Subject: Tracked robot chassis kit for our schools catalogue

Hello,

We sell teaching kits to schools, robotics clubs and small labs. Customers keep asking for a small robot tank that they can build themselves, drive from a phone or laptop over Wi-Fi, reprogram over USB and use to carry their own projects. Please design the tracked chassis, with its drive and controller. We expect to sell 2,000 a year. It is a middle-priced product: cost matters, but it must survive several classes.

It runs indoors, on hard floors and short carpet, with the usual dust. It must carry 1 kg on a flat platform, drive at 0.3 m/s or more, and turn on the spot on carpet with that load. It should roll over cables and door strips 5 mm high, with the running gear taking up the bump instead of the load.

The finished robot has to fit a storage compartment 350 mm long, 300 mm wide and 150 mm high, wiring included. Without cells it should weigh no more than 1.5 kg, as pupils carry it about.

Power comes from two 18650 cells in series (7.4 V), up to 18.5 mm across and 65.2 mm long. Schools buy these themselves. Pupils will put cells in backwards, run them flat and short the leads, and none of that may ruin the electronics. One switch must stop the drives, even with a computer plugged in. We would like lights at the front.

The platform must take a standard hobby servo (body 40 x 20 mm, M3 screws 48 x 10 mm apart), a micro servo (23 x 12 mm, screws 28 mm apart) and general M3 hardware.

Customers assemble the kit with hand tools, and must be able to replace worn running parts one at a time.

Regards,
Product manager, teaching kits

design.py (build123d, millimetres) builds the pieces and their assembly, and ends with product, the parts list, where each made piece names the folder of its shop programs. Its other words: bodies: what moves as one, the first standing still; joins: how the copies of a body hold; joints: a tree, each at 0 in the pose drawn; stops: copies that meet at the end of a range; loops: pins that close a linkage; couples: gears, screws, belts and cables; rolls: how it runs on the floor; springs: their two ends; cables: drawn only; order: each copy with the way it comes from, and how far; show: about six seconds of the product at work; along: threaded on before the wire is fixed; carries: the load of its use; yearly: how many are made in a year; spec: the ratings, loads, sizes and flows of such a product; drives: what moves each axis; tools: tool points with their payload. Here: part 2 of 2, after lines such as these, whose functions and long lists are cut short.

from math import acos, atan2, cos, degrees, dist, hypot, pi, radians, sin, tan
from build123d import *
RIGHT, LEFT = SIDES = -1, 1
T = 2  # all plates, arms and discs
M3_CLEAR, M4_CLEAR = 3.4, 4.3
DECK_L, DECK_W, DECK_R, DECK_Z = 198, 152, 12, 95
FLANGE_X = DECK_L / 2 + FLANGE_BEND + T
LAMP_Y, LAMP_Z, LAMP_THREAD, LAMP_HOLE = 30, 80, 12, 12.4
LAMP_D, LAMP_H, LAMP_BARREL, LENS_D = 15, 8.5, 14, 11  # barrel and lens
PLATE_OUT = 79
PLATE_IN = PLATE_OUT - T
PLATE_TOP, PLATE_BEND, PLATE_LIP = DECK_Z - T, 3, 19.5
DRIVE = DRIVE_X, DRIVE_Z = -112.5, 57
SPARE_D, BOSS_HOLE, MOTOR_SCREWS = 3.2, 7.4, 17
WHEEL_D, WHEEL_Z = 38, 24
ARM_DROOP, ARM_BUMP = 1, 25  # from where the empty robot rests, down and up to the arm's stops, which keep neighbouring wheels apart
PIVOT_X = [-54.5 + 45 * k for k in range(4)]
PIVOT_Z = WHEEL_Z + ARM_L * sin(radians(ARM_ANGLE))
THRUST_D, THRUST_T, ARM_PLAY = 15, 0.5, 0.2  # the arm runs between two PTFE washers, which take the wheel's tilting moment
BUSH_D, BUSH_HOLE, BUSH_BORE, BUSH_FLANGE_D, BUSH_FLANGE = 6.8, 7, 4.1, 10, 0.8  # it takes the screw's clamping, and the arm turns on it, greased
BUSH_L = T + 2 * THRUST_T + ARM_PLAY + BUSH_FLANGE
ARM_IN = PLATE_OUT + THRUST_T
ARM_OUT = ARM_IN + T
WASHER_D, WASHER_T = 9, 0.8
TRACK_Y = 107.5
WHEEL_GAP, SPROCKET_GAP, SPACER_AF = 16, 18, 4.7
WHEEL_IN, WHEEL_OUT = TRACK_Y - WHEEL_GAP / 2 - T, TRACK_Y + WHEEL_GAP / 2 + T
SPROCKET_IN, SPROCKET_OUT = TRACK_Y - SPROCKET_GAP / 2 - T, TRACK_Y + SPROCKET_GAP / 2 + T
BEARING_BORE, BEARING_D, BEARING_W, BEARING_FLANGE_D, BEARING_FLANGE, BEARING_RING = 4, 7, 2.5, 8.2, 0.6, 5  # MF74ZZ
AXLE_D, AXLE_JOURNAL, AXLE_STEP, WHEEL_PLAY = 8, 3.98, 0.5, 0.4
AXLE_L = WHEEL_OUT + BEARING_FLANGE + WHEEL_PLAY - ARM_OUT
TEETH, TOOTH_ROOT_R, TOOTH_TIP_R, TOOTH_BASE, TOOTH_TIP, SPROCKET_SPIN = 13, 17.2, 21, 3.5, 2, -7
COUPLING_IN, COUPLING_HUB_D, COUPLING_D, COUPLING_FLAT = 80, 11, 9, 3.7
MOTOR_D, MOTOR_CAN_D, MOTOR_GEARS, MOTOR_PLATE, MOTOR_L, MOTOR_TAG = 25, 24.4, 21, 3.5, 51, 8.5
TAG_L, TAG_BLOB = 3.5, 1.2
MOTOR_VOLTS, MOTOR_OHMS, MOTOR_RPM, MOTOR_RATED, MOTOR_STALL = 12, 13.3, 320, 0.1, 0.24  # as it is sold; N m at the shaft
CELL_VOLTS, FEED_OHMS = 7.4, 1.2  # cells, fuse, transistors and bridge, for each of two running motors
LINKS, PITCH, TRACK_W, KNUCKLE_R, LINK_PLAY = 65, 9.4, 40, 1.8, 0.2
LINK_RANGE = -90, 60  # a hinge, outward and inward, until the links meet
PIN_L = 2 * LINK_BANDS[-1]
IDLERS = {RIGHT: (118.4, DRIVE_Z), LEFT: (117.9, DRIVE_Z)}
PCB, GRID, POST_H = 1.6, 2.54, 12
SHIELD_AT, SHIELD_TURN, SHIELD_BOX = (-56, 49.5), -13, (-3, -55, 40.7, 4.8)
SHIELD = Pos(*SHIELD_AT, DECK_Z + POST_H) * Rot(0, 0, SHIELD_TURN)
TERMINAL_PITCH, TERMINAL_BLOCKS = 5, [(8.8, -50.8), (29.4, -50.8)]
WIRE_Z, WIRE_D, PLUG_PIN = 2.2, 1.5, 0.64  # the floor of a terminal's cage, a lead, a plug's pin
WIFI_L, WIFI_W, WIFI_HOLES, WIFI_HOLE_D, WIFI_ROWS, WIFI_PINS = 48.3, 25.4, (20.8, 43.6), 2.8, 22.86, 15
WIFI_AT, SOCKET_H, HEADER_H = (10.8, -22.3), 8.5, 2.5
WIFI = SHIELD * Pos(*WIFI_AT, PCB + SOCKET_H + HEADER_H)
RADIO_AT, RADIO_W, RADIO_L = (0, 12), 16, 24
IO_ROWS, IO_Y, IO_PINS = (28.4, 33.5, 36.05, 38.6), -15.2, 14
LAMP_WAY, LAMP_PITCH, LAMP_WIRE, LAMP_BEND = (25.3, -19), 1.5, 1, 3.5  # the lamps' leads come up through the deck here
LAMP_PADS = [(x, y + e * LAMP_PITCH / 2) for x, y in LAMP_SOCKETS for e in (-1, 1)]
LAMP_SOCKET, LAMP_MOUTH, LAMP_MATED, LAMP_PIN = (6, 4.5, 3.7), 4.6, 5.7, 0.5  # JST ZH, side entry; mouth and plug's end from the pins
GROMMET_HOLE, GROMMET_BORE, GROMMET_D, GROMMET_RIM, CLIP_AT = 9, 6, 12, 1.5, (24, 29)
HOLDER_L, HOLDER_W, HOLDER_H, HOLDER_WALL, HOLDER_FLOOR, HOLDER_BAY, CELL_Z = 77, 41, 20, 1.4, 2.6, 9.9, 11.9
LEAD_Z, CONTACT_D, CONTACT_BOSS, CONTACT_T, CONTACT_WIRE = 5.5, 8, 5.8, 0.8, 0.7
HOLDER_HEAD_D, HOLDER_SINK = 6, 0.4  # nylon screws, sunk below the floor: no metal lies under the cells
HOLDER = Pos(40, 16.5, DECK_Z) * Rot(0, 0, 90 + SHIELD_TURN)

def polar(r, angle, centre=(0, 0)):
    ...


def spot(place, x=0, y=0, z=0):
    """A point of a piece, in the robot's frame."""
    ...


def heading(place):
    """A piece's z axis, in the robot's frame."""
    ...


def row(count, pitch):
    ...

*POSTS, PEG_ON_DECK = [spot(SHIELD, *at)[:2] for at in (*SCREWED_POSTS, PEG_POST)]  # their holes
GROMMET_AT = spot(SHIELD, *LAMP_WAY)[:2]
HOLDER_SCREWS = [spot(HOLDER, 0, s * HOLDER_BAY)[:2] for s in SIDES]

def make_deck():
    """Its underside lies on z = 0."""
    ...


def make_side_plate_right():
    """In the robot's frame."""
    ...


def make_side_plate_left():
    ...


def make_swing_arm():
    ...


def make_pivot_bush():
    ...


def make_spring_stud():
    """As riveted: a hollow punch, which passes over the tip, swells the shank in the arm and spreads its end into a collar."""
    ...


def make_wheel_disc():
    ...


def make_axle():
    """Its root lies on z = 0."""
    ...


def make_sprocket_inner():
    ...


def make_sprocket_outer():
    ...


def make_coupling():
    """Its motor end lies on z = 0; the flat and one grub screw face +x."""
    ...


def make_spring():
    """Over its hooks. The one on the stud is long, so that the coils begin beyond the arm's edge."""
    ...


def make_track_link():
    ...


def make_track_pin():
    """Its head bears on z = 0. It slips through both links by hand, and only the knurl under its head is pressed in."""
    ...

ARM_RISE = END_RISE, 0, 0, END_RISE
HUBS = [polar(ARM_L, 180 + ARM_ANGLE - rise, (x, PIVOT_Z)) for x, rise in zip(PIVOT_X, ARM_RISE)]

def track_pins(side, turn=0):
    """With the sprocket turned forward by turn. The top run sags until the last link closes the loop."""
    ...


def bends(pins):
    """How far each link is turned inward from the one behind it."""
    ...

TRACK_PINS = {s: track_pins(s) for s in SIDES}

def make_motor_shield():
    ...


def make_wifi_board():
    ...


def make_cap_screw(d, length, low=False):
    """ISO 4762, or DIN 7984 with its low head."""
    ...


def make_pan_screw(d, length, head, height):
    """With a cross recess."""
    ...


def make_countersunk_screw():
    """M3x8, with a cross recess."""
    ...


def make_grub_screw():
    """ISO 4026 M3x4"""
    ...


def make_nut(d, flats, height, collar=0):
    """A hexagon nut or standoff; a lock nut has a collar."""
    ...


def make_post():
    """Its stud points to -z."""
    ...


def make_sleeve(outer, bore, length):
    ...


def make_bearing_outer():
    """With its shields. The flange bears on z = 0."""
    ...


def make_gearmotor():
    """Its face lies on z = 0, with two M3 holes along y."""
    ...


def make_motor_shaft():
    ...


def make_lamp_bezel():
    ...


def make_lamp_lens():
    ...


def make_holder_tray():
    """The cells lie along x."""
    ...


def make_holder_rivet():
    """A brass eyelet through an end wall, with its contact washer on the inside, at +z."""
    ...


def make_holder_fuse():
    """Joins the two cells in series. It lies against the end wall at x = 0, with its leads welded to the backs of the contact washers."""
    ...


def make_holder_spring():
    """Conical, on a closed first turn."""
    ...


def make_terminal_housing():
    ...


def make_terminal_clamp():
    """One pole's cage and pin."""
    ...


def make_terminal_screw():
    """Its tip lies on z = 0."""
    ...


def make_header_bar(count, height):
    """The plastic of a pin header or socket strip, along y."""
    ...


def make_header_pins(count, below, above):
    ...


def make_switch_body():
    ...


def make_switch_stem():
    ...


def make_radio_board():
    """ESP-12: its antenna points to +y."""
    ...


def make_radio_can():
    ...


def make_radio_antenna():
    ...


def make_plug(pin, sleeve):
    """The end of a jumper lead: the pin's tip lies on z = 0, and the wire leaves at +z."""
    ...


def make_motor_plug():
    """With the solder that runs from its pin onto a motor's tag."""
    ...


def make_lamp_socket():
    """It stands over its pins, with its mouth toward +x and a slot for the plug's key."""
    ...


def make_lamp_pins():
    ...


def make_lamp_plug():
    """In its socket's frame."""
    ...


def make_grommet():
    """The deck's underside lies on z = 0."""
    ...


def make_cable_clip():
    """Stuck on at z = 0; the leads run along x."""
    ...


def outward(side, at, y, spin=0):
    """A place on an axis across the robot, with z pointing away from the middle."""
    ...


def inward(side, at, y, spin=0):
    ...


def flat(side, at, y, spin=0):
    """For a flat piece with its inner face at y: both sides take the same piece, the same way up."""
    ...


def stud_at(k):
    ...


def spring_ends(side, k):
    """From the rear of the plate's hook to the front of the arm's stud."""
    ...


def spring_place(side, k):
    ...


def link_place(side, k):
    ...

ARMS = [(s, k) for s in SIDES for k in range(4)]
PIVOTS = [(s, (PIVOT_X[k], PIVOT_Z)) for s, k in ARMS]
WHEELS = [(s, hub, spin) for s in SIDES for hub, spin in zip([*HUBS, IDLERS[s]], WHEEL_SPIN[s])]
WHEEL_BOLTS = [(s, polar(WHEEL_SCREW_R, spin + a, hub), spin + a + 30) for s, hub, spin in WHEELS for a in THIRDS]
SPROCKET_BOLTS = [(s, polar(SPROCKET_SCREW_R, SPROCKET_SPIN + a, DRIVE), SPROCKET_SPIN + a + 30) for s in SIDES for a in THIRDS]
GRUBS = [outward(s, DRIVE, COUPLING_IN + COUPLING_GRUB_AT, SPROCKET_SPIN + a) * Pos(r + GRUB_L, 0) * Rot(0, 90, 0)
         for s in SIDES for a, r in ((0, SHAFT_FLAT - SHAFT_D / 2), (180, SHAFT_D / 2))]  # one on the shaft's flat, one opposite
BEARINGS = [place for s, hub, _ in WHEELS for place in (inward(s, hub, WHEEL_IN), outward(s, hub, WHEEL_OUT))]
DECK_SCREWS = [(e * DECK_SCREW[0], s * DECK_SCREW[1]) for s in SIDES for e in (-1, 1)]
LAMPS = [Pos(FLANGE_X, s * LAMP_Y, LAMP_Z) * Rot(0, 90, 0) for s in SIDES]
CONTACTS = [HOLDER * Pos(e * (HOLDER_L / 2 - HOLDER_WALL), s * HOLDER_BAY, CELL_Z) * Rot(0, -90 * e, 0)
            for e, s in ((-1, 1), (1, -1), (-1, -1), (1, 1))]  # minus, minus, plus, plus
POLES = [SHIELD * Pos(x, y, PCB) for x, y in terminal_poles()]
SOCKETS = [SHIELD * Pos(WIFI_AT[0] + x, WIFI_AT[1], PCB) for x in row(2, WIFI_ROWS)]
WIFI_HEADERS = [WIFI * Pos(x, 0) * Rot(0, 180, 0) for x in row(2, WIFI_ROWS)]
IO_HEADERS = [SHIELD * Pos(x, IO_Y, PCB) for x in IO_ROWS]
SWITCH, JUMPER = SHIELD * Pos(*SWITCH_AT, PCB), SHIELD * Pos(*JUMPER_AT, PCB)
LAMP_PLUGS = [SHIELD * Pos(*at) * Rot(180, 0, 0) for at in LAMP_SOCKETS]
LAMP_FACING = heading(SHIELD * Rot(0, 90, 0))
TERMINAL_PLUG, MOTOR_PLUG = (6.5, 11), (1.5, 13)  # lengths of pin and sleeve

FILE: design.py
PIN_PLUGS = [pole * Pos(0, 1.5, WIRE_Z + PLUG_PIN / 2) * Rot(90, 0, 0) for pole in POLES[:4]]
TAG_PLUGS = [Location(Plane((DRIVE_X + e * MOTOR_TAG, s * (PLATE_IN - MOTOR_L - TAG_L), DRIVE_Z), z_dir=way)) * Pos(0, 0, TAG_BLOB)
             for s, e, way in ((LEFT, -1, (4, -11, -8)), (LEFT, 1, (-8, -8, -10)), (RIGHT, -1, (-15, 3, -5)), (RIGHT, 1, (-15, 4, -4)))]

if __name__ == "__main__":
    arm, bush, stud, spring, axle = make_swing_arm(), make_pivot_bush(), make_spring_stud(), make_spring(), make_axle()
    inner_thrust, outer_thrust = make_sleeve(THRUST_D, BUSH_HOLE, THRUST_T), make_sleeve(BUSH_FLANGE_D, BUSH_HOLE, THRUST_T)
    pivot_screw = make_cap_screw(4, 12, low=True)  # its head stays clear of a slack track
    disc, sprocket_inner, sprocket_outer, coupling = make_wheel_disc(), make_sprocket_inner(), make_sprocket_outer(), make_coupling()
    link, track_pin, motor, shaft = make_track_link(), make_track_pin(), make_gearmotor(), make_motor_shaft()
    m3x5, m3x8, m4x8, m4x12 = make_cap_screw(3, 5), make_cap_screw(3, 8), make_cap_screw(4, 8), make_cap_screw(4, 12)
    end_screw, board_screw, holder_screw, grub = make_pan_screw(2, 5, 5, 1.4), make_pan_screw(3, 6, 5.6, 2.4), make_countersunk_screw(), make_grub_screw()
    nut, lock_nut, lamp_nut = make_nut(3, 5.5, 2.4), make_nut(4, 7, 3.2, 1.8), make_nut(LAMP_THREAD, 15, 2.5)
    washer = make_sleeve(WASHER_D, M4_CLEAR, WASHER_T)
    wheel_spacer, sprocket_spacer, post = make_nut(3, SPACER_AF, WHEEL_GAP), make_nut(3, SPACER_AF, SPROCKET_GAP), make_post()
    outer_ring, inner_ring, idler_spacer = make_bearing_outer(), make_sleeve(BEARING_RING, BEARING_BORE, BEARING_W), make_sleeve(AXLE_D, 4.2, ARM_OUT - PLATE_OUT)
    bezel, lens, rivet, contact_spring = make_lamp_bezel(), make_lamp_lens(), make_holder_rivet(), make_holder_spring()
    housing, clamp, clamp_screw, plug, pin_plug = make_terminal_housing(), make_terminal_clamp(), make_terminal_screw(), make_motor_plug(), make_plug(*TERMINAL_PLUG)
    lamp_socket, lamp_pins, lamp_plug = make_lamp_socket(), make_lamp_pins(), make_lamp_plug()
    ferrule = make_sleeve(WIRE_D, 1.1, 6)
    socket, socket_tails = make_header_bar(WIFI_PINS, SOCKET_H), make_header_pins(WIFI_PINS, 3, 2.4)
    wifi_bar, wifi_header_pins = make_header_bar(WIFI_PINS, HEADER_H), make_header_pins(WIFI_PINS, 2.6, HEADER_H + 6)
    io_bar, io_pins = make_header_bar(IO_PINS, HEADER_H), make_header_pins(IO_PINS, 3, HEADER_H + 6)
    assembly = Compound(children=[
        Pos(0, 0, PLATE_TOP) * make_deck(),  # Deck-1
        make_side_plate_right(),  # Side plate right-1
        make_side_plate_left(),  # Side plate left-1
        *[Pos(x, y, DECK_Z) * m3x8 for x, y in DECK_SCREWS],  # Deck screw
        *[Pos(x, y, PLATE_TOP - T) * Rot(180, 0, 0) * nut for x, y in DECK_SCREWS],  # Deck nut
        *[outward(s, DRIVE, PLATE_IN, spin) * motor for s, spin in zip(SIDES, (180, 0))],  # Gearmotor
        *[outward(s, DRIVE, PLATE_IN, SPROCKET_SPIN) * shaft for s in SIDES],  # Motor shaft
        *[outward(s, polar(MOTOR_SCREWS / 2, a, DRIVE), PLATE_OUT) * m3x5 for s in SIDES for a in (90, 270)],  # Motor screw
        *[outward(s, DRIVE, COUPLING_IN, SPROCKET_SPIN) * coupling for s in SIDES],  # Coupling
        *[place * grub for place in GRUBS],  # Grub screw
        *[flat(s, DRIVE, SPROCKET_IN, SPROCKET_SPIN) * sprocket_inner for s in SIDES],  # Sprocket inner disc
        *[flat(s, DRIVE, SPROCKET_OUT - T, SPROCKET_SPIN) * sprocket_outer for s in SIDES],  # Sprocket outer disc
        *[outward(s, at, SPROCKET_IN + T, a) * sprocket_spacer for s, at, a in SPROCKET_BOLTS],  # Sprocket spacer
        *[inward(s, at, SPROCKET_IN) * m3x8 for s, at, _ in SPROCKET_BOLTS],  # Sprocket inner screw
        *[outward(s, at, SPROCKET_OUT) * m3x8 for s, at, _ in SPROCKET_BOLTS],  # Sprocket outer screw
        *[outward(s, DRIVE, SPROCKET_OUT) * m4x8 for s in SIDES],  # Hub screw
        *[flat(s, (PIVOT_X[k], PIVOT_Z), ARM_IN, -ARM_RISE[k]) * arm for s, k in ARMS],  # Swing arm
        *[inward(s, at, PLATE_OUT + BUSH_L) * bush for s, at in PIVOTS],  # Pivot bush
        *[outward(s, at, PLATE_OUT) * inner_thrust for s, at in PIVOTS],  # Inner thrust washer
        *[outward(s, at, ARM_OUT + ARM_PLAY) * outer_thrust for s, at in PIVOTS],  # Outer thrust washer
        *[outward(s, at, PLATE_OUT + BUSH_L) * pivot_screw for s, at in PIVOTS],  # Pivot screw
        *[inward(s, at, PLATE_IN) * lock_nut for s, at in PIVOTS],  # Pivot nut
        *[outward(s, stud_at(k), ARM_IN) * stud for s, k in ARMS],  # Spring stud
        *[spring_place(s, k) * spring for s, k in ARMS],  # Spring
        *[outward(s, hub, ARM_OUT) * axle for s, hub, _ in WHEELS],  # Axle
        *[inward(s, HUBS[k], ARM_IN) * m4x8 for s, k in ARMS],  # Axle screw
        *[outward(s, IDLERS[s], PLATE_OUT) * idler_spacer for s in SIDES],  # Idler spacer
        *[inward(s, IDLERS[s], PLATE_IN) * washer for s in SIDES],  # Idler washer
        *[inward(s, IDLERS[s], PLATE_IN - WASHER_T) * m4x12 for s in SIDES],  # Idler screw
        *[outward(s, hub, ARM_OUT + AXLE_L) * end_screw for s, hub, _ in WHEELS],  # End screw
        *[place * disc for s, hub, spin in WHEELS for place in (inward(s, hub, WHEEL_IN + T, spin), outward(s, hub, WHEEL_OUT - T, spin))],  # Wheel disc
        *[outward(s, at, WHEEL_IN + T, a) * wheel_spacer for s, at, a in WHEEL_BOLTS],  # Wheel spacer
        *[inward(s, at, WHEEL_IN) * m3x8 for s, at, _ in WHEEL_BOLTS],  # Wheel inner screw
        *[outward(s, at, WHEEL_OUT) * m3x8 for s, at, _ in WHEEL_BOLTS],  # Wheel outer screw
        *[place * outer_ring for place in BEARINGS],  # Bearing outer ring
        *[place * Pos(0, 0, BEARING_FLANGE - BEARING_W) * inner_ring for place in BEARINGS],  # Bearing inner ring
        *[link_place(s, k) * link for s in SIDES for k in range(LINKS)],  # Track link
        *[outward(s, at, TRACK_Y + PIN_L / 2) * track_pin for s in SIDES for at in TRACK_PINS[s]],  # Track pin
        *[place * bezel for place in LAMPS],  # Lamp bezel
        *[place * Pos(0, 0, LAMP_H - 4) * lens for place in LAMPS],  # Lamp lens
        *[place * Pos(0, 0, -T - 2.5) * lamp_nut for place in LAMPS],  # Lamp nut
        HOLDER * make_holder_tray(),  # Cell holder-1
        *[place * rivet for place in CONTACTS],  # Holder rivet
        *[place * Pos(0, 0, CONTACT_T) * contact_spring for place in CONTACTS[:2]],  # Holder spring
        HOLDER * Pos(HOLDER_L / 2 - HOLDER_WALL, 0, CELL_Z) * make_holder_fuse(),  # Holder fuse-1
        *[Pos(x, y, DECK_Z + HOLDER_FLOOR - HOLDER_SINK) * holder_screw for x, y in HOLDER_SCREWS],  # Holder screw
        *[Pos(x, y, PLATE_TOP) * Rot(180, 0, 0) * nut for x, y in HOLDER_SCREWS],  # Holder nut
        Pos(*POSTS[2], DECK_Z) * make_post(),  # Nylon post-1
        *[Pos(x, y, DECK_Z) * post for x, y in POSTS[:2]],  # Post
        Pos(*PEG_ON_DECK, DECK_Z + POST_H) * Rot(180, 0, SHIELD_TURN) * post,  # Post-3
        *[Pos(x, y, PLATE_TOP) * Rot(180, 0, 0) * nut for x, y in POSTS],  # Post nut
        *[Pos(x, y, DECK_Z + POST_H + PCB) * board_screw for x, y in POSTS],  # Post screw
        Pos(*PEG_ON_DECK, PLATE_TOP) * Rot(180, 0, 0) * board_screw,  # Post screw-4
        SHIELD * make_motor_shield(),  # Motor shield-1
        *[SHIELD * Pos(x, y, PCB) * housing for x, y in TERMINAL_BLOCKS],  # Terminal block
        *[place * clamp for place in POLES],  # Terminal clamp
        *[place * Pos(0, 0, WIRE_Z + (WIRE_D if k > 5 else PLUG_PIN)) * clamp_screw for k, place in enumerate(POLES)],  # Terminal screw
        *[place * socket for place in SOCKETS],  # Socket strip
        *[place * socket_tails for place in SOCKETS],  # Socket contacts
        *[place * io_bar for place in IO_HEADERS],  # Pin header
        *[place * io_pins for place in IO_HEADERS],  # Header pins
        JUMPER * make_header_bar(2, HEADER_H + 6),  # Jumper-1
        JUMPER * make_header_pins(2, 3, HEADER_H + 5.5),  # Jumper pins-1
        SWITCH * make_switch_body(),  # Power switch-1
        SWITCH * make_switch_stem(),  # Switch stem-1
        WIFI * make_wifi_board(),  # Wi-Fi board-1
        *[place * wifi_bar for place in WIFI_HEADERS],  # Wi-Fi header
        *[place * wifi_header_pins for place in WIFI_HEADERS],  # Wi-Fi pins
        WIFI * Pos(*RADIO_AT, PCB) * make_radio_board(),  # Radio module-1
        WIFI * Pos(*RADIO_AT, PCB) * make_radio_can(),  # Radio can-1
        WIFI * Pos(*RADIO_AT, PCB) * make_radio_antenna(),  # Radio antenna-1
        *[place * pin_plug for place in PIN_PLUGS],  # Terminal plug
        *[place * plug for place in TAG_PLUGS],  # Motor plug
        *[pole * Pos(0, 1.5, WIRE_Z + WIRE_D / 2) * Rot(90, 0, 0) * ferrule for pole in POLES[6:]],  # Ferrule
        *[place * lamp_socket for place in LAMP_PLUGS],  # Lamp socket
        *[place * lamp_pins for place in LAMP_PLUGS],  # Lamp pins
        *[place * lamp_plug for place in LAMP_PLUGS],  # Lamp plug
        Pos(*GROMMET_AT, PLATE_TOP) * make_grommet(),  # Grommet-1
        Pos(*CLIP_AT, PLATE_TOP) * make_cable_clip(),  # Cable clip-1
    ])


# ---------------------------------------------------------------- product

def made(folder, material, finish, **more):
    return {"folder": folder, "material": material, "finish": finish, **more}


def bought(name, material, finish, grams, *threads, **more):
    """Threads: male, diameter, pitch, from z, to z, and x and y if off the axis."""
    listed = [{"male": male, "d": d, "pitch": pitch, "from": [*(at or (0, 0)), z0], "to": [*(at or (0, 0)), z1]} for male, d, pitch, z0, z1, *at in threads]
    return {"bought": name, "material": material, "finish": finish, "grams": grams, **({"threads": listed} if listed else {}), **more}


def standard(name, finish="stainless steel"):
    return {"bought": name, "finish": finish}


SHEET, BLACK, SILVER = "aluminium 5052-H32", "#222427 anodised", "aluminium"
MOTOR = f"gear motor 25 mm, {MOTOR_VOLTS} V, {MOTOR_RPM} rpm, {MOTOR_RATED} N m, spur gearbox"
BEARING = "flanged ball bearing MF74ZZ, 4 x 7 x 2.5"
LAMP = "panel lamp 12 mm, white LED with resistor, 6 to 12 V DC, 20 mA"
CELLS = "special battery holder 2 x 18650 with riveted contacts and finger gaps, 77 x 41 x 20, leads, 7.4 V, 1.9 A resettable strap fuse between the cells, able to break 100 A"  # the cells are not part of the kit
TERMINAL = "screw terminal KF301, 4 poles, pcb 5.0 mm, 300 V, 10 A"
SOCKET = "socket strip 1x15 for a plug-in board, 2.54 mm pitch"
SHUNT = "pin header 1x2, 2.54 mm pitch, with jumper"
PUSH = "self-locking power switch 7 x 7 for a circuit board, two poles, 30 V 0.1 A"
ZH = "board socket JST S2B-ZR, side entry, 2 poles, 1.5 mm pitch, 1 A"
STANDOFF, POST_THREADS = "male-female hexagon standoff M3 x 12 + 6, 4.7 across flats", [(True, 3, 0.5, 0, -6), (False, 3, 0.5, POST_H, POST_H - 7)]
RADIO = "Wi-Fi module ESP-12E, 3.3 V"
PIECES = {
    "Deck": made("deck", SHEET, BLACK),
    "Side plate right": made("side_plate_right", SHEET, BLACK),
    "Side plate left": made("side_plate_left", SHEET, BLACK),
    "Swing arm": made("swing_arm", "aluminium 7075-T6", SILVER),
    "Wheel disc": made("wheel_disc", SHEET, SILVER),
    "Sprocket inner disc": made("sprocket_inner", SHEET, SILVER),
    "Sprocket outer disc": made("sprocket_outer", SHEET, SILVER),
    "Coupling": made("coupling", "aluminium 6061-T6", SILVER),
    "Pivot bush": made("pivot_bush", "brass C360", "nickel"),
    "Spring stud": made("spring_stud", "cold-heading steel C10C", "zinc steel", set=True),
    "Axle": made("axle", "stainless steel 303", "stainless steel"),
    "Spring": made("spring", "spring steel", "steel"),
    "Track link": made("track_link", "PA6", "#35363f plastic"),
    "Track pin": made("track_pin", "cold-heading steel C10C", "nickel"),
    "Motor shield": made("motor_shield", "FR4", "black plastic"),
    "Wi-Fi board": made("wifi_board", "FR4", "black plastic"),
    # every metal screw and post that has no lock nut is fitted with a medium thread locker; the joins name only the thread
    # one length serves deck, wheels and sprockets: it stands three pitches out of a deck nut, and two tips stay 4 apart in a wheel's spacer
    **{name: standard("ISO4762 M3x8") for name in ("Deck screw", "Wheel inner screw", "Wheel outer screw", "Sprocket inner screw", "Sprocket outer screw")},
    **{name: standard("ISO4032 M3") for name in ("Deck nut", "Post nut")},  # the deck's nuts
    **{name: standard("ISO4762 M4x8") for name in ("Hub screw", "Axle screw")},
    "Idler screw": standard("ISO4762 M4x12"),
    "Idler washer": standard("ISO7089 M4"),
    "Motor screw": standard("ISO4762 M3x5"),
    "Pivot nut": standard("ISO10511 M4"),
    "Grub screw": standard("ISO4026 M3x4", "blackened steel"),
    "Post screw": standard("ISO7045 M3x6"),
    "End screw": bought("wafer head screw M2 x 5, cross recess, head 5", "stainless steel", "stainless steel", 0.3, (True, 2, 0.4, 0, -5)),
    "Pivot screw": bought("low head socket screw M4 x 12, DIN 7984", "stainless steel", "stainless steel", 1.7, (True, 4, 0.7, 0, -12)),
    "Holder screw": bought("nylon countersunk screw M3 x 8, cross recess", "pa66", "black plastic", 0.07, (True, 3, 0.5, -1.5, -8)),
    "Holder nut": bought("nylon hexagon nut M3", "pa66", "black plastic", 0.05, (False, 3, 0.5, 0, 2.4)),
    "Inner thrust washer": bought("ptfe washer 7 x 15 x 0.5", "PTFE", "white plastic", 0.15),
    "Outer thrust washer": bought("ptfe washer 7 x 10 x 0.5", "PTFE", "white plastic", 0.04),
    "Idler spacer": bought("aluminium round spacer M4 x 2.5, plain, outside 8", "aluminium", SILVER, 0.25),
    "Wheel spacer": bought("hexagon standoff M3 x 16, female-female, 4.7 across flats, brass", "brass", "brass", 1.8, (False, 3, 0.5, 0, WHEEL_GAP)),
    "Sprocket spacer": bought("hexagon standoff M3 x 18, female-female, 4.7 across flats, brass", "brass", "brass", 2, (False, 3, 0.5, 0, SPROCKET_GAP)),
    "Post": bought(f"{STANDOFF}, brass", "brass", "brass", 1.8, *POST_THREADS),
    "Nylon post": bought(f"{STANDOFF}, nylon", "pa66", "black plastic", 0.25, *POST_THREADS),
    "Bearing outer ring": bought(BEARING, "steel", "steel", 0.25),
    "Bearing inner ring": bought(BEARING, "steel", "steel", 0.1),
    "Gearmotor": bought(MOTOR, "steel", "zinc steel", 87, *[(False, 3, 0.5, 0, -4, 0, y) for y in row(2, MOTOR_SCREWS)]),
    "Motor shaft": bought(MOTOR, "steel", "steel", 2),
    "Lamp bezel": bought(LAMP, "brass, nickel-plated", "chrome", 8, (True, LAMP_THREAD, 1, 0, -LAMP_BARREL)),
    "Lamp lens": bought(LAMP, "pc", "clear", 0.3),
    "Lamp nut": bought(LAMP, "brass, nickel-plated", "nickel", 1.7, (False, LAMP_THREAD, 1, 0, 2.5)),
    "Cell holder": bought(CELLS, "black plastic", "black plastic", 12),
    "Holder rivet": bought(CELLS, "brass", "brass", 0.3),
    "Holder fuse": bought(CELLS, "nickel and conductive polymer", "nickel", 0.2),
    "Holder spring": bought(CELLS, "spring steel, nickel plated", "nickel", 0.3),
    "Terminal block": bought(TERMINAL, "pa66", "#2f7fe0 plastic", 1),
    "Terminal clamp": bought(TERMINAL, "brass, tinned", "tin", 0.55, (False, 2.5, 0.45, 4.4, 5.8)),
    "Terminal screw": bought(TERMINAL, "zinc steel", "zinc steel", 0.25, (True, 2.5, 0.45, 0, 4)),
    "Socket strip": bought(SOCKET, "pbt", "black plastic", 0.9),
    "Socket contacts": bought(SOCKET, "phosphor bronze, tinned", "tin", 0.28),
    "Pin header": bought("pin header 1x14, 2.54 mm pitch, straight", "pbt", "black plastic", 0.3),
    "Header pins": bought("pin header 1x14, 2.54 mm pitch, straight", "brass, tinned", "tin", 0.55),
    "Wi-Fi header": bought("pin header 1x15, 2.54 mm pitch, straight", "pbt", "black plastic", 0.3),
    "Wi-Fi pins": bought("pin header 1x15, 2.54 mm pitch, straight", "brass, tinned", "tin", 0.6),
    "Jumper": bought(SHUNT, "pbt", "black plastic", 0.15),
    "Jumper pins": bought(SHUNT, "brass, tinned", "tin", 0.1),
    "Power switch": bought(PUSH, "pa66", "white plastic", 0.6),
    "Switch stem": bought(PUSH, "pom", "white plastic", 0.1),
    "Radio module": bought(RADIO, "FR4", "#3a3640 plastic", 0.9),
    "Radio can": bought(RADIO, "nickel silver", "nickel", 0.6),
    "Radio antenna": bought(RADIO, "copper", "gold", 0.02),
    "Lamp socket": bought(ZH, "pa66", "white plastic", 0.08),
    "Lamp pins": bought(ZH, "brass, tinned", "tin", 0.01),
    "Lamp plug": bought("crimp plug JST ZHR-2, 1.5 mm pitch, keyed", "pa66", "white plastic", 0.06),
    "Grommet": bought("rubber grommet for a 9 mm hole, 9 x 6, 2 mm panel", "rubber", "black rubber", 0.4),
    "Cable clip": bought("self-adhesive cable clip 10 x 12", "pa66", "black plastic", 0.2),
    "Ferrule": bought("wire end ferrule DIN 46228-A, 0.75 mm2 x 6", "copper, tinned", "tin", 0.04),
    "Terminal plug": bought("jumper lead plug 2.54 mm, male crimp pin in its sleeve", "pbt and tinned brass", "black plastic", 0.15),
    "Motor plug": bought("jumper lead plug 2.54 mm, short male pin in its sleeve", "pbt and tinned brass", "black plastic", 0.15),
}


def copies(name, first=0, count=1):
    return [f"{name}-{first + k + 1}" for k in range(count)]


def one(name, index=0):
    return copies(name, index)[0]


def put(names, way, travel):
    return {"put": names, "from": [round(v, 4) for v in way], "travel": travel}


def hinge(name, on, side, at, y, **more):
    """Each joint moves the body of its own name. A positive turn rolls forward."""
    return {"name": name, "type": "hinge", "on": on, "moves": name, "at": [at[0], side * y, at[1]], "axis": [0, 1, 0], **more}


HANDS = "right", "left"
LEAD_LINK = next(k for k, (x, z) in enumerate(TRACK_PINS[RIGHT]) if x < HUBS[3][0] and z < WHEEL_Z)  # the first one behind the front road wheel
MESHED_LINK = 2  # at the back of the sprocket
TRACK_RUN = TEETH * PITCH  # one turn of the sprocket, a little less than the length of the run on the floor
SHARE = CELL_VOLTS / MOTOR_VOLTS * MOTOR_OHMS / (MOTOR_OHMS + FEED_OHMS)  # of the gearmotor's ratings, which two cells give it
ABOVE, BELOW = (0, 0, 1), (0, 0, -1)
bodies, joins, joints, stops, loops, couples, springs, drives, order = {"frame": ["Deck-1"]}, [], [], [], [], [], [], [], []

for n, (side, hand) in enumerate(zip(SIDES, HANDS)):
    OUT, IN, plate = (0, side, 0), (0, -side, 0), f"Side plate {hand}-1"
    fitting = [{"put": [plate]}, put([one("Gearmotor", n), one("Motor shaft", n)], IN, 20), put(copies("Motor screw", 2 * n, 2), OUT, 15)]

    # four road wheels on their arms, and the idler
    for k in range(5):
        w, a = 5 * n + k, 4 * n + k
        wheel, swing = f"{hand} wheel {k + 1}" if k < 4 else f"{hand} idler", f"{hand} arm {k + 1}"
        discs, outers, inners = (copies(name, 2 * w, 2) for name in ("Wheel disc", "Bearing outer ring", "Bearing inner ring"))
        spacers, inner_screws, outer_screws = (copies(name, 3 * w, 3) for name in ("Wheel spacer", "Wheel inner screw", "Wheel outer screw"))
        bodies[wheel] = discs + outers + spacers + inner_screws + outer_screws
        joins += [[ring, seat, "press"] for ring, seat in zip(outers, discs)]
        # the axle goes through both bearings, and lines the outer disc up, before that disc's screws go in
        steps = [{"put": discs[:1]}, put([outers[0], inners[0]], IN, 10), put(spacers, OUT, 10), put(inner_screws, IN, 15), put(discs[1:], OUT, 10),
                 put([outers[1], inners[1]], OUT, 10), put([one("Axle", w)], IN, 30), put(outer_screws, OUT, 15), put([one("End screw", w)], OUT, 12)]
        if k < 4:
            lever, anchor, coil = one("Swing arm", a), one("Spring stud", a), one("Spring", a)
            travel = round(ARM_BUMP - ARM_RISE[k], 2)
            start, end = spring_ends(side, k)
            bodies[swing] = [lever, anchor, one("Axle", w), one("Axle screw", a), one("End screw", w), *inners]
            joins.append([anchor, lever, "stake"])
            # on level ground the track holds each arm off its lower stop, and the range begins there
            joints += [hinge(swing, "frame", side, (PIVOT_X[k], PIVOT_Z), ARM_IN + T / 2, range=[0, travel]), hinge(wheel, swing, side, HUBS[k], TRACK_Y)]
            stops.append({"joint": swing, "at": travel, "between": [anchor, plate]})
            springs.append({"copy": coil, "from": ["frame", list(start)], "to": [swing, list(end)]})
            order.append({"group": swing, "steps": [{"put": [lever]}, put([anchor], IN, 10), put([one("Outer thrust washer", a)], OUT, 5),
                                                    put([one("Pivot bush", a)], OUT, 10), put([one("Inner thrust washer", a)], IN, 5)]})
            steps += [put([f"@{swing}"], IN, 10), put([one("Axle screw", a)], IN, 15)]
            fitting += [put([f"@{wheel}"], OUT, 45), put([one("Pivot screw", a)], OUT, 45), put([one("Pivot nut", a)], IN, 12), put([coil], OUT, 45)]
        else:
            joints.append(hinge(wheel, "frame", side, IDLERS[side], TRACK_Y))
            fitting += [put([one("Idler spacer", n)], OUT, 10), put([f"@{wheel}"], OUT, 45), put([one("Idler washer", n)], IN, 10), put([one("Idler screw", n)], IN, 20)]
        order.append({"group": wheel, "steps": steps})

    # the sprocket on its gearmotor
    sprocket = f"{hand} sprocket"
    hub, hub_screw, inner_disc, outer_disc = (one(name, n) for name in ("Coupling", "Hub screw", "Sprocket inner disc", "Sprocket outer disc"))
    spacers, inner_screws, outer_screws = (copies(name, 3 * n, 3) for name in ("Sprocket spacer", "Sprocket inner screw", "Sprocket outer screw"))
    grubs = copies("Grub screw", 2 * n, 2)
    bodies[sprocket] = [one("Motor shaft", n), hub, hub_screw, inner_disc, outer_disc, *spacers, *inner_screws, *outer_screws, *grubs]
    joints.append(hinge(sprocket, "frame", side, DRIVE, PLATE_IN))
    # 0.37 m/s, and 6.9 N a track at stall; a turn on the spot on carpet, with 1 kg, takes 4.8
    drives.append({"joint": sprocket, "by": [one("Gearmotor", n), one("Motor shaft", n)],
                   "rated": round(SHARE * MOTOR_RATED, 3), "peak": round(SHARE * MOTOR_STALL, 3), "speed": round(SHARE * MOTOR_RPM * 6)})
    order.append({"group": sprocket, "steps": [{"put": [inner_disc]}, put(spacers, OUT, 10), put(inner_screws, IN, 15), put([outer_disc], OUT, 10),
                                               put(outer_screws, OUT, 15), put([hub], IN, 30), put([hub_screw], OUT, 15)]})
    fitting.append(put([f"@{sprocket}"], OUT, 45))
    for grub_screw, angle in zip(grubs, (SPROCKET_SPIN, SPROCKET_SPIN + 180)):
        fitting.append(put([grub_screw], (cos(radians(angle)), 0, sin(radians(angle))), 10))

    # the track: each pin grips one knuckle of its own link, and turns in the link behind
    links, pins = copies("Track link", LINKS * n, LINKS), copies("Track pin", LINKS * n, LINKS)
    joins += [[pin, link, "press"] for pin, link in zip(pins, links)]
    names = [f"{hand} track" if k == LEAD_LINK else f"{hand} track link {k + 1}" for k in range(LINKS)]
    bodies.update({name: [link, pin] for name, link, pin in zip(names, links, pins)})
    line = TRACK_PINS[side]
    joints.append({**hinge(names[LEAD_LINK], "frame", side, line[LEAD_LINK], TRACK_Y, range=[0, TRACK_RUN]), "type": "slide", "axis": [-1, 0, 0]})
    couples.append({"follows": names[LEAD_LINK], "drive": sprocket, "ratio": TRACK_RUN / 360, "between": [links[MESHED_LINK], outer_disc]})
    for k in range(LEAD_LINK + 1 - LINKS, LEAD_LINK):
        joints.append(hinge(names[k], names[k - 1], side, line[k], TRACK_Y, limp=True, range=[round(limit - bends(line)[k], 1) for limit in LINK_RANGE]))
    loops.append({"between": [names[LEAD_LINK - 1], names[LEAD_LINK]], "at": list(spot(link_place(side, LEAD_LINK))), "axis": [0, 1, 0]})
    fitting += [put([links[k]], heading(link_place(side, k)), 12) for k in range(LINKS)] + [put(pins, OUT, 42)]
    order.append({"group": f"{hand} side", "steps": fitting})

bodies["power switch"] = ["Switch stem-1"]
joints.append({"name": "power switch", "type": "slide", "on": "frame", "moves": "power switch",
               "at": list(spot(SWITCH, z=12)), "axis": list(BELOW), "range": [0, 2.5]})
STRIPS = [[one("Socket strip", n), one("Socket contacts", n)] for n in range(2)]
STRIPS += [[one("Pin header", n), one("Header pins", n)] for n in range(len(IO_ROWS))] + [["Jumper-1", "Jumper pins-1"]]
SHIELD_PARTS = STRIPS + [["Switch stem-1", "Power switch-1"]]
TERMINALS = [[one("Terminal block", n), *copies("Terminal clamp", 4 * n, 4), *copies("Terminal screw", 4 * n, 4)] for n in range(2)]
WIFI_PARTS = [[one("Wi-Fi header", n), one("Wi-Fi pins", n)] for n in range(2)]
joins += [[lead, "Motor shield-1", "solder"] for lead in [part[1] for part in SHIELD_PARTS] + copies("Terminal clamp", 0, 8)]
joins += [[lead, "Wi-Fi board-1", "solder"] for lead in ["Radio module-1", *copies("Wi-Fi pins", 0, 2)]]
joins += [[pins, bar, "press"] for bar, pins in STRIPS + WIFI_PARTS]
LAMP_PARTS = [[one("Lamp socket", n), one("Lamp pins", n)] for n in range(2)]
joins += [[pins, "Motor shield-1", "solder"] for _, pins in LAMP_PARTS] + [["Cable clip-1", "Deck-1", "glue"]]
# sprung contacts grip the pins of the Wi-Fi board and of the lamps' sockets, and both come off by hand
joins += [[one(plug, n), one(socket, n), "press"] for plug, socket in (("Wi-Fi pins", "Socket strip"), ("Lamp plug", "Lamp socket")) for n in range(2)]
joins += [[one("Holder spring", n), one("Holder rivet", n), "crimp"] for n in range(2)]
joins += [[one("Motor plug", n), one("Gearmotor", 1 - n // 2), "solder"] for n in range(4)]

order += [
    {"group": "shield", "steps": [{"put": ["Motor shield-1"]}, *[put(part, BELOW, 10) for part in LAMP_PARTS],
                                  *[put(part, ABOVE, 15) for part in SHIELD_PARTS + TERMINALS]]},
    {"group": "Wi-Fi", "steps": [{"put": ["Wi-Fi board-1"]}, put(["Radio module-1", "Radio can-1", "Radio antenna-1"], ABOVE, 10),
                                 *[put(part, BELOW, 10) for part in WIFI_PARTS]]},
    {"put": ["Deck-1"]}, put(["Grommet-1"], ABOVE, 10), put(["Cable clip-1"], BELOW, 10),
    *[step for n in range(2) for step in (put([one("Lamp bezel", n), one("Lamp lens", n)], (1, 0, 0), 20), put([one("Lamp nut", n)], (-1, 0, 0), 15))],
    put(["Cell holder-1", "Holder fuse-1", *copies("Holder rivet", 0, 4), *copies("Holder spring", 0, 2)], ABOVE, 20),
    put(copies("Holder screw", 0, 2), ABOVE, 30), put(copies("Holder nut", 0, 2), BELOW, 10),
    put(["Nylon post-1", *copies("Post", 0, 3)], ABOVE, 15), put(copies("Post nut", 0, 3), BELOW, 10), put(["Post screw-4"], BELOW, 12),
    put(["@right side"], BELOW, 40), put(["@left side"], BELOW, 40), put(copies("Deck screw", 0, 4), ABOVE, 15), put(copies("Deck nut", 0, 4), BELOW, 7),
    put(["@shield"], ABOVE, 20), put(copies("Post screw", 0, 3), ABOVE, 25), put(["@Wi-Fi"], ABOVE, 20), put(copies("Lamp plug", 0, 2), LAMP_FACING, 10),
    put(copies("Terminal plug", 0, 4) + copies("Ferrule", 0, 2), heading(PIN_PLUGS[0]), 12),
    *[put([one("Motor plug", n)], heading(place), 5) for n, place in enumerate(TAG_PLUGS)],
]


def cable(colour, d, start, leaving, points, end, arriving):
    line = [Vector(p) for p in (start, *points, end)]
    ways = [leaving, *[(c - b).normalized() + (b - a).normalized() for a, b, c in zip(line, line[1:], line[2:])], arriving]
    through = [["frame", [round(v, 2) for v in p], [round(v, 3) for v in Vector(w).normalized()]] for p, w in zip(line, ways)]
    return {"d": d, "finish": f"{colour} plastic", "through": through}


def lamp_lead(k):
    """Under the deck, through the clip, up through the grommet, and in a service loop to its plug"""
    side, pole, lane = SIDES[k // 2], row(2, 1.2)[k % 2], row(4, 1.2)[k]
    lamp, z = (FLANGE_X - LAMP_BARREL, side * LAMP_Y + pole, LAMP_Z), PLATE_TOP - 1.7
    across = [(73 + pole, -24 + pole, 84), (62 + pole, -6, 90), (60 + pole, 15, z), (55 + pole, 24 + pole, z)] if side == RIGHT else [(70, lamp[1], 85)]
    along = [(x, CLIP_AT[1] + lane, z) for x in (42, CLIP_AT[0] + 4, CLIP_AT[0] - 4, -14)]
    # from here on in the shield's frame
    (pad_x, pad_y), level, under = LAMP_PADS[k], -LAMP_SOCKET[2] / 2, -POST_H - T - GROMMET_RIM
    start, end, low = LAMP_WAY[0] + LAMP_BEND, pad_x + LAMP_MATED, level - 2 * LAMP_BEND
    r = (end - start) / 2
    rise = [(start + LAMP_BEND, under - LAMP_BEND)] + [polar(LAMP_BEND, a, (start, under)) for a in (270, 240, 210, 180)]
    rise += [polar(LAMP_BEND, a, (start, low - LAMP_BEND)) for a in (180, 150, 120)]
    run = [polar(r + lane, a, (start, LAMP_WAY[1] - r)) for a in (90, 60, 30, 0)] + [polar(r - lane, a, (end, pad_y + r - lane)) for a in (180, 210, 240)]
    turn = [polar(LAMP_BEND, a, (end, level - LAMP_BEND)) for a in range(-90, 90, 30)]
    loop = [(x, LAMP_WAY[1] + lane, h) for x, h in rise] + [(x, y, low) for x, y in run] + [(x, pad_y, h) for x, h in turn]
    return cable("black", LAMP_WIRE, lamp, (-1, 0, 0), across + along + [spot(SHIELD, *at) for at in loop], spot(SHIELD, end, pad_y, level), -LAMP_FACING)


MOTOR_LEADS = [
    ("#8f62ad", [(-81, -26, 106), (-100, -28, 99), (-118, -27, 95), (-134, -23, 86), (-147, -21, 73),
                 (-151, -18, 56), (-146, -8, 41), (-134, -1, 33), (-120, 3, 36)]),
    ("#f2642c", [(-76, -30, 108), (-94, -36, 105), (-110, -38, 97), (-122, -34, 84), (-133, -28, 70),
                 (-141, -20, 56), (-144, -10, 43), (-138, 1, 32), (-123, 7, 34)]),
    ("#6f6748", [(-71, -31, 110), (-88, -40, 111), (-105, -46, 114), (-122, -51, 114), (-139, -53, 107),
                 (-153, -51, 95), (-162, -44, 81), (-163, -32, 66), (-153, -21, 53)]),
    ("black", [(-64, -30, 113), (-80, -32, 112), (-95, -30, 107), (-110, -24, 103), (-126, -18, 101),
               (-141, -12, 97), (-153, -11, 86), (-156, -14, 71), (-149, -15, 57), (-135, -15, 51)]),
]
CELL_LEADS = [
    ("#e0304f", 6, -1, [(21, -33, 99), (5, -39, 98), (-13, -41, 98), (-28, -35, 102), (-34, -22, 108)]),
    ("black", 7, 1, [(22, -33, 103), (10, -39, 103), (-3, -46, 99), (-19, -52, 97), (-35, -45, 99), (-39, -33, 104), (-33, -20, 109)]),
]

# Supply: two 18650 cells in series, 7.4 V (8.4 V full), with a 1.9 A resettable fuse between them, come to terminals 7 and 8 on the red and black leads, then through a 2 A resettable fuse,
# a transistor that blocks reversed cells, and one that the power switch turns on. A comparator latches that one off under 6.1 V,
# so flat cells or a short stay cut off until the switch is worked again.
# VBAT, 7.4 V, switched: both lamps (20 mA each) on their own plugs, the pin headers, and the bridge's stand-by pin.
# VIN, 7.1 V, 0.3 A, from VBAT through a diode: the Wi-Fi board's 3.3 V regulator, which also feeds the bridge's logic. USB feeds VIN only.
# VM, 7.4 V, from VBAT through the jumper: the dual MOSFET H-bridge, good for 1.2 A a motor; a stalled one takes 0.6 A.
# Left motor on terminals 1 and 2 (purple, orange), speed GPIO5, direction GPIO0; right motor on terminals 3 and 4 (olive, black), speed GPIO4, direction GPIO2.
# There are no brakes, encoders or sensors. The power switch cuts the drives, with USB plugged in too.
cables = [cable(colour, WIRE_D, spot(start, z=sum(TERMINAL_PLUG)), heading(start), points, spot(end, z=sum(MOTOR_PLUG)), -heading(end))
          for (colour, points), start, end in zip(MOTOR_LEADS, PIN_PLUGS, TAG_PLUGS)]
for colour, pole, s, points in CELL_LEADS:
    mouth, end = (spot(POLES[pole], 0, y, WIRE_Z + WIRE_D / 2) for y in (-5, 1))
    start = spot(HOLDER, HOLDER_WALL + 1 - HOLDER_L / 2, s, LEAD_Z)
    cables.append(cable(colour, WIRE_D, start, heading(HOLDER * Rot(0, -90, 0)), [*points, mouth], end, -heading(PIN_PLUGS[0])))
cables += [lamp_lead(k) for k in range(len(LAMP_PADS))]

STEPS = 4
PHASES = {hand: [bends(track_pins(side, 360 / TEETH * k / STEPS)) for k in range(STEPS)] for side, hand in zip(SIDES, HANDS)}


def driven(step):
    """Every joint of the running gear, so many steps forward. Each link takes the bend of the one that was ahead of it."""
    pitches, phase = divmod(step, STEPS)
    run = PITCH * step / STEPS
    move = {"roll": round(run, 3)}
    for hand in HANDS:
        move |= {f"{hand} sprocket": round(360 * run / TRACK_RUN, 3)}
        move |= {f"{hand} {wheel}": round(degrees(2 * run / WHEEL_D), 2) for wheel in ("wheel 1", "wheel 2", "wheel 3", "wheel 4", "idler")}
        move |= {f"{hand} track link {k + 1}": round(PHASES[hand][phase][(k + pitches) % LINKS] - PHASES[hand][0][k], 3) for k in range(LINKS) if k != LEAD_LINK}
    return {"move": move, "seconds": 0.04, "steady": True}


def bump(k):
    return {"move": {f"{hand} arm {j + 1}": (ARM_BUMP - ARM_RISE[j] - 0.1) * (j == k) for hand in HANDS for j in range(4)}, "seconds": 0.35}


TURN = range(TEETH * STEPS + 1)
show = [{"move": {"power switch": 2.5}, "seconds": 0.2}, {"move": {"power switch": 1.5}, "seconds": 0.1}, {"light": True, "seconds": 0.2},
        *map(driven, TURN[1:]), *map(bump, (3, 2, 1, 0, None)), *map(driven, TURN[-2::-1])]

product = {
    "name": "Tracked robot chassis",
    "yearly": 2000,
    "pieces": PIECES,
    "bodies": bodies,
    "joins": joins,
    "joints": joints,
    "stops": stops,
    "loops": loops,
    "couples": couples,
    "springs": springs,
    "drives": drives,
    "tools": [{"on": "Deck-1", "at": [0, 0, DECK_Z], "payload_kg": 1}],
    "carries": [{"on": ["Deck-1"], "newtons": 10}],
    "rolls": {"along": [1, 0, 0], "wheels": []},  # it runs on its tracks, and no wheel meets the floor; it steers by their speeds
    "cables": cables,
    "order": order,
    "show": show,
    "spec": {"size": [275, 255, None], "grams": 1150, "volts": CELL_VOLTS},
}
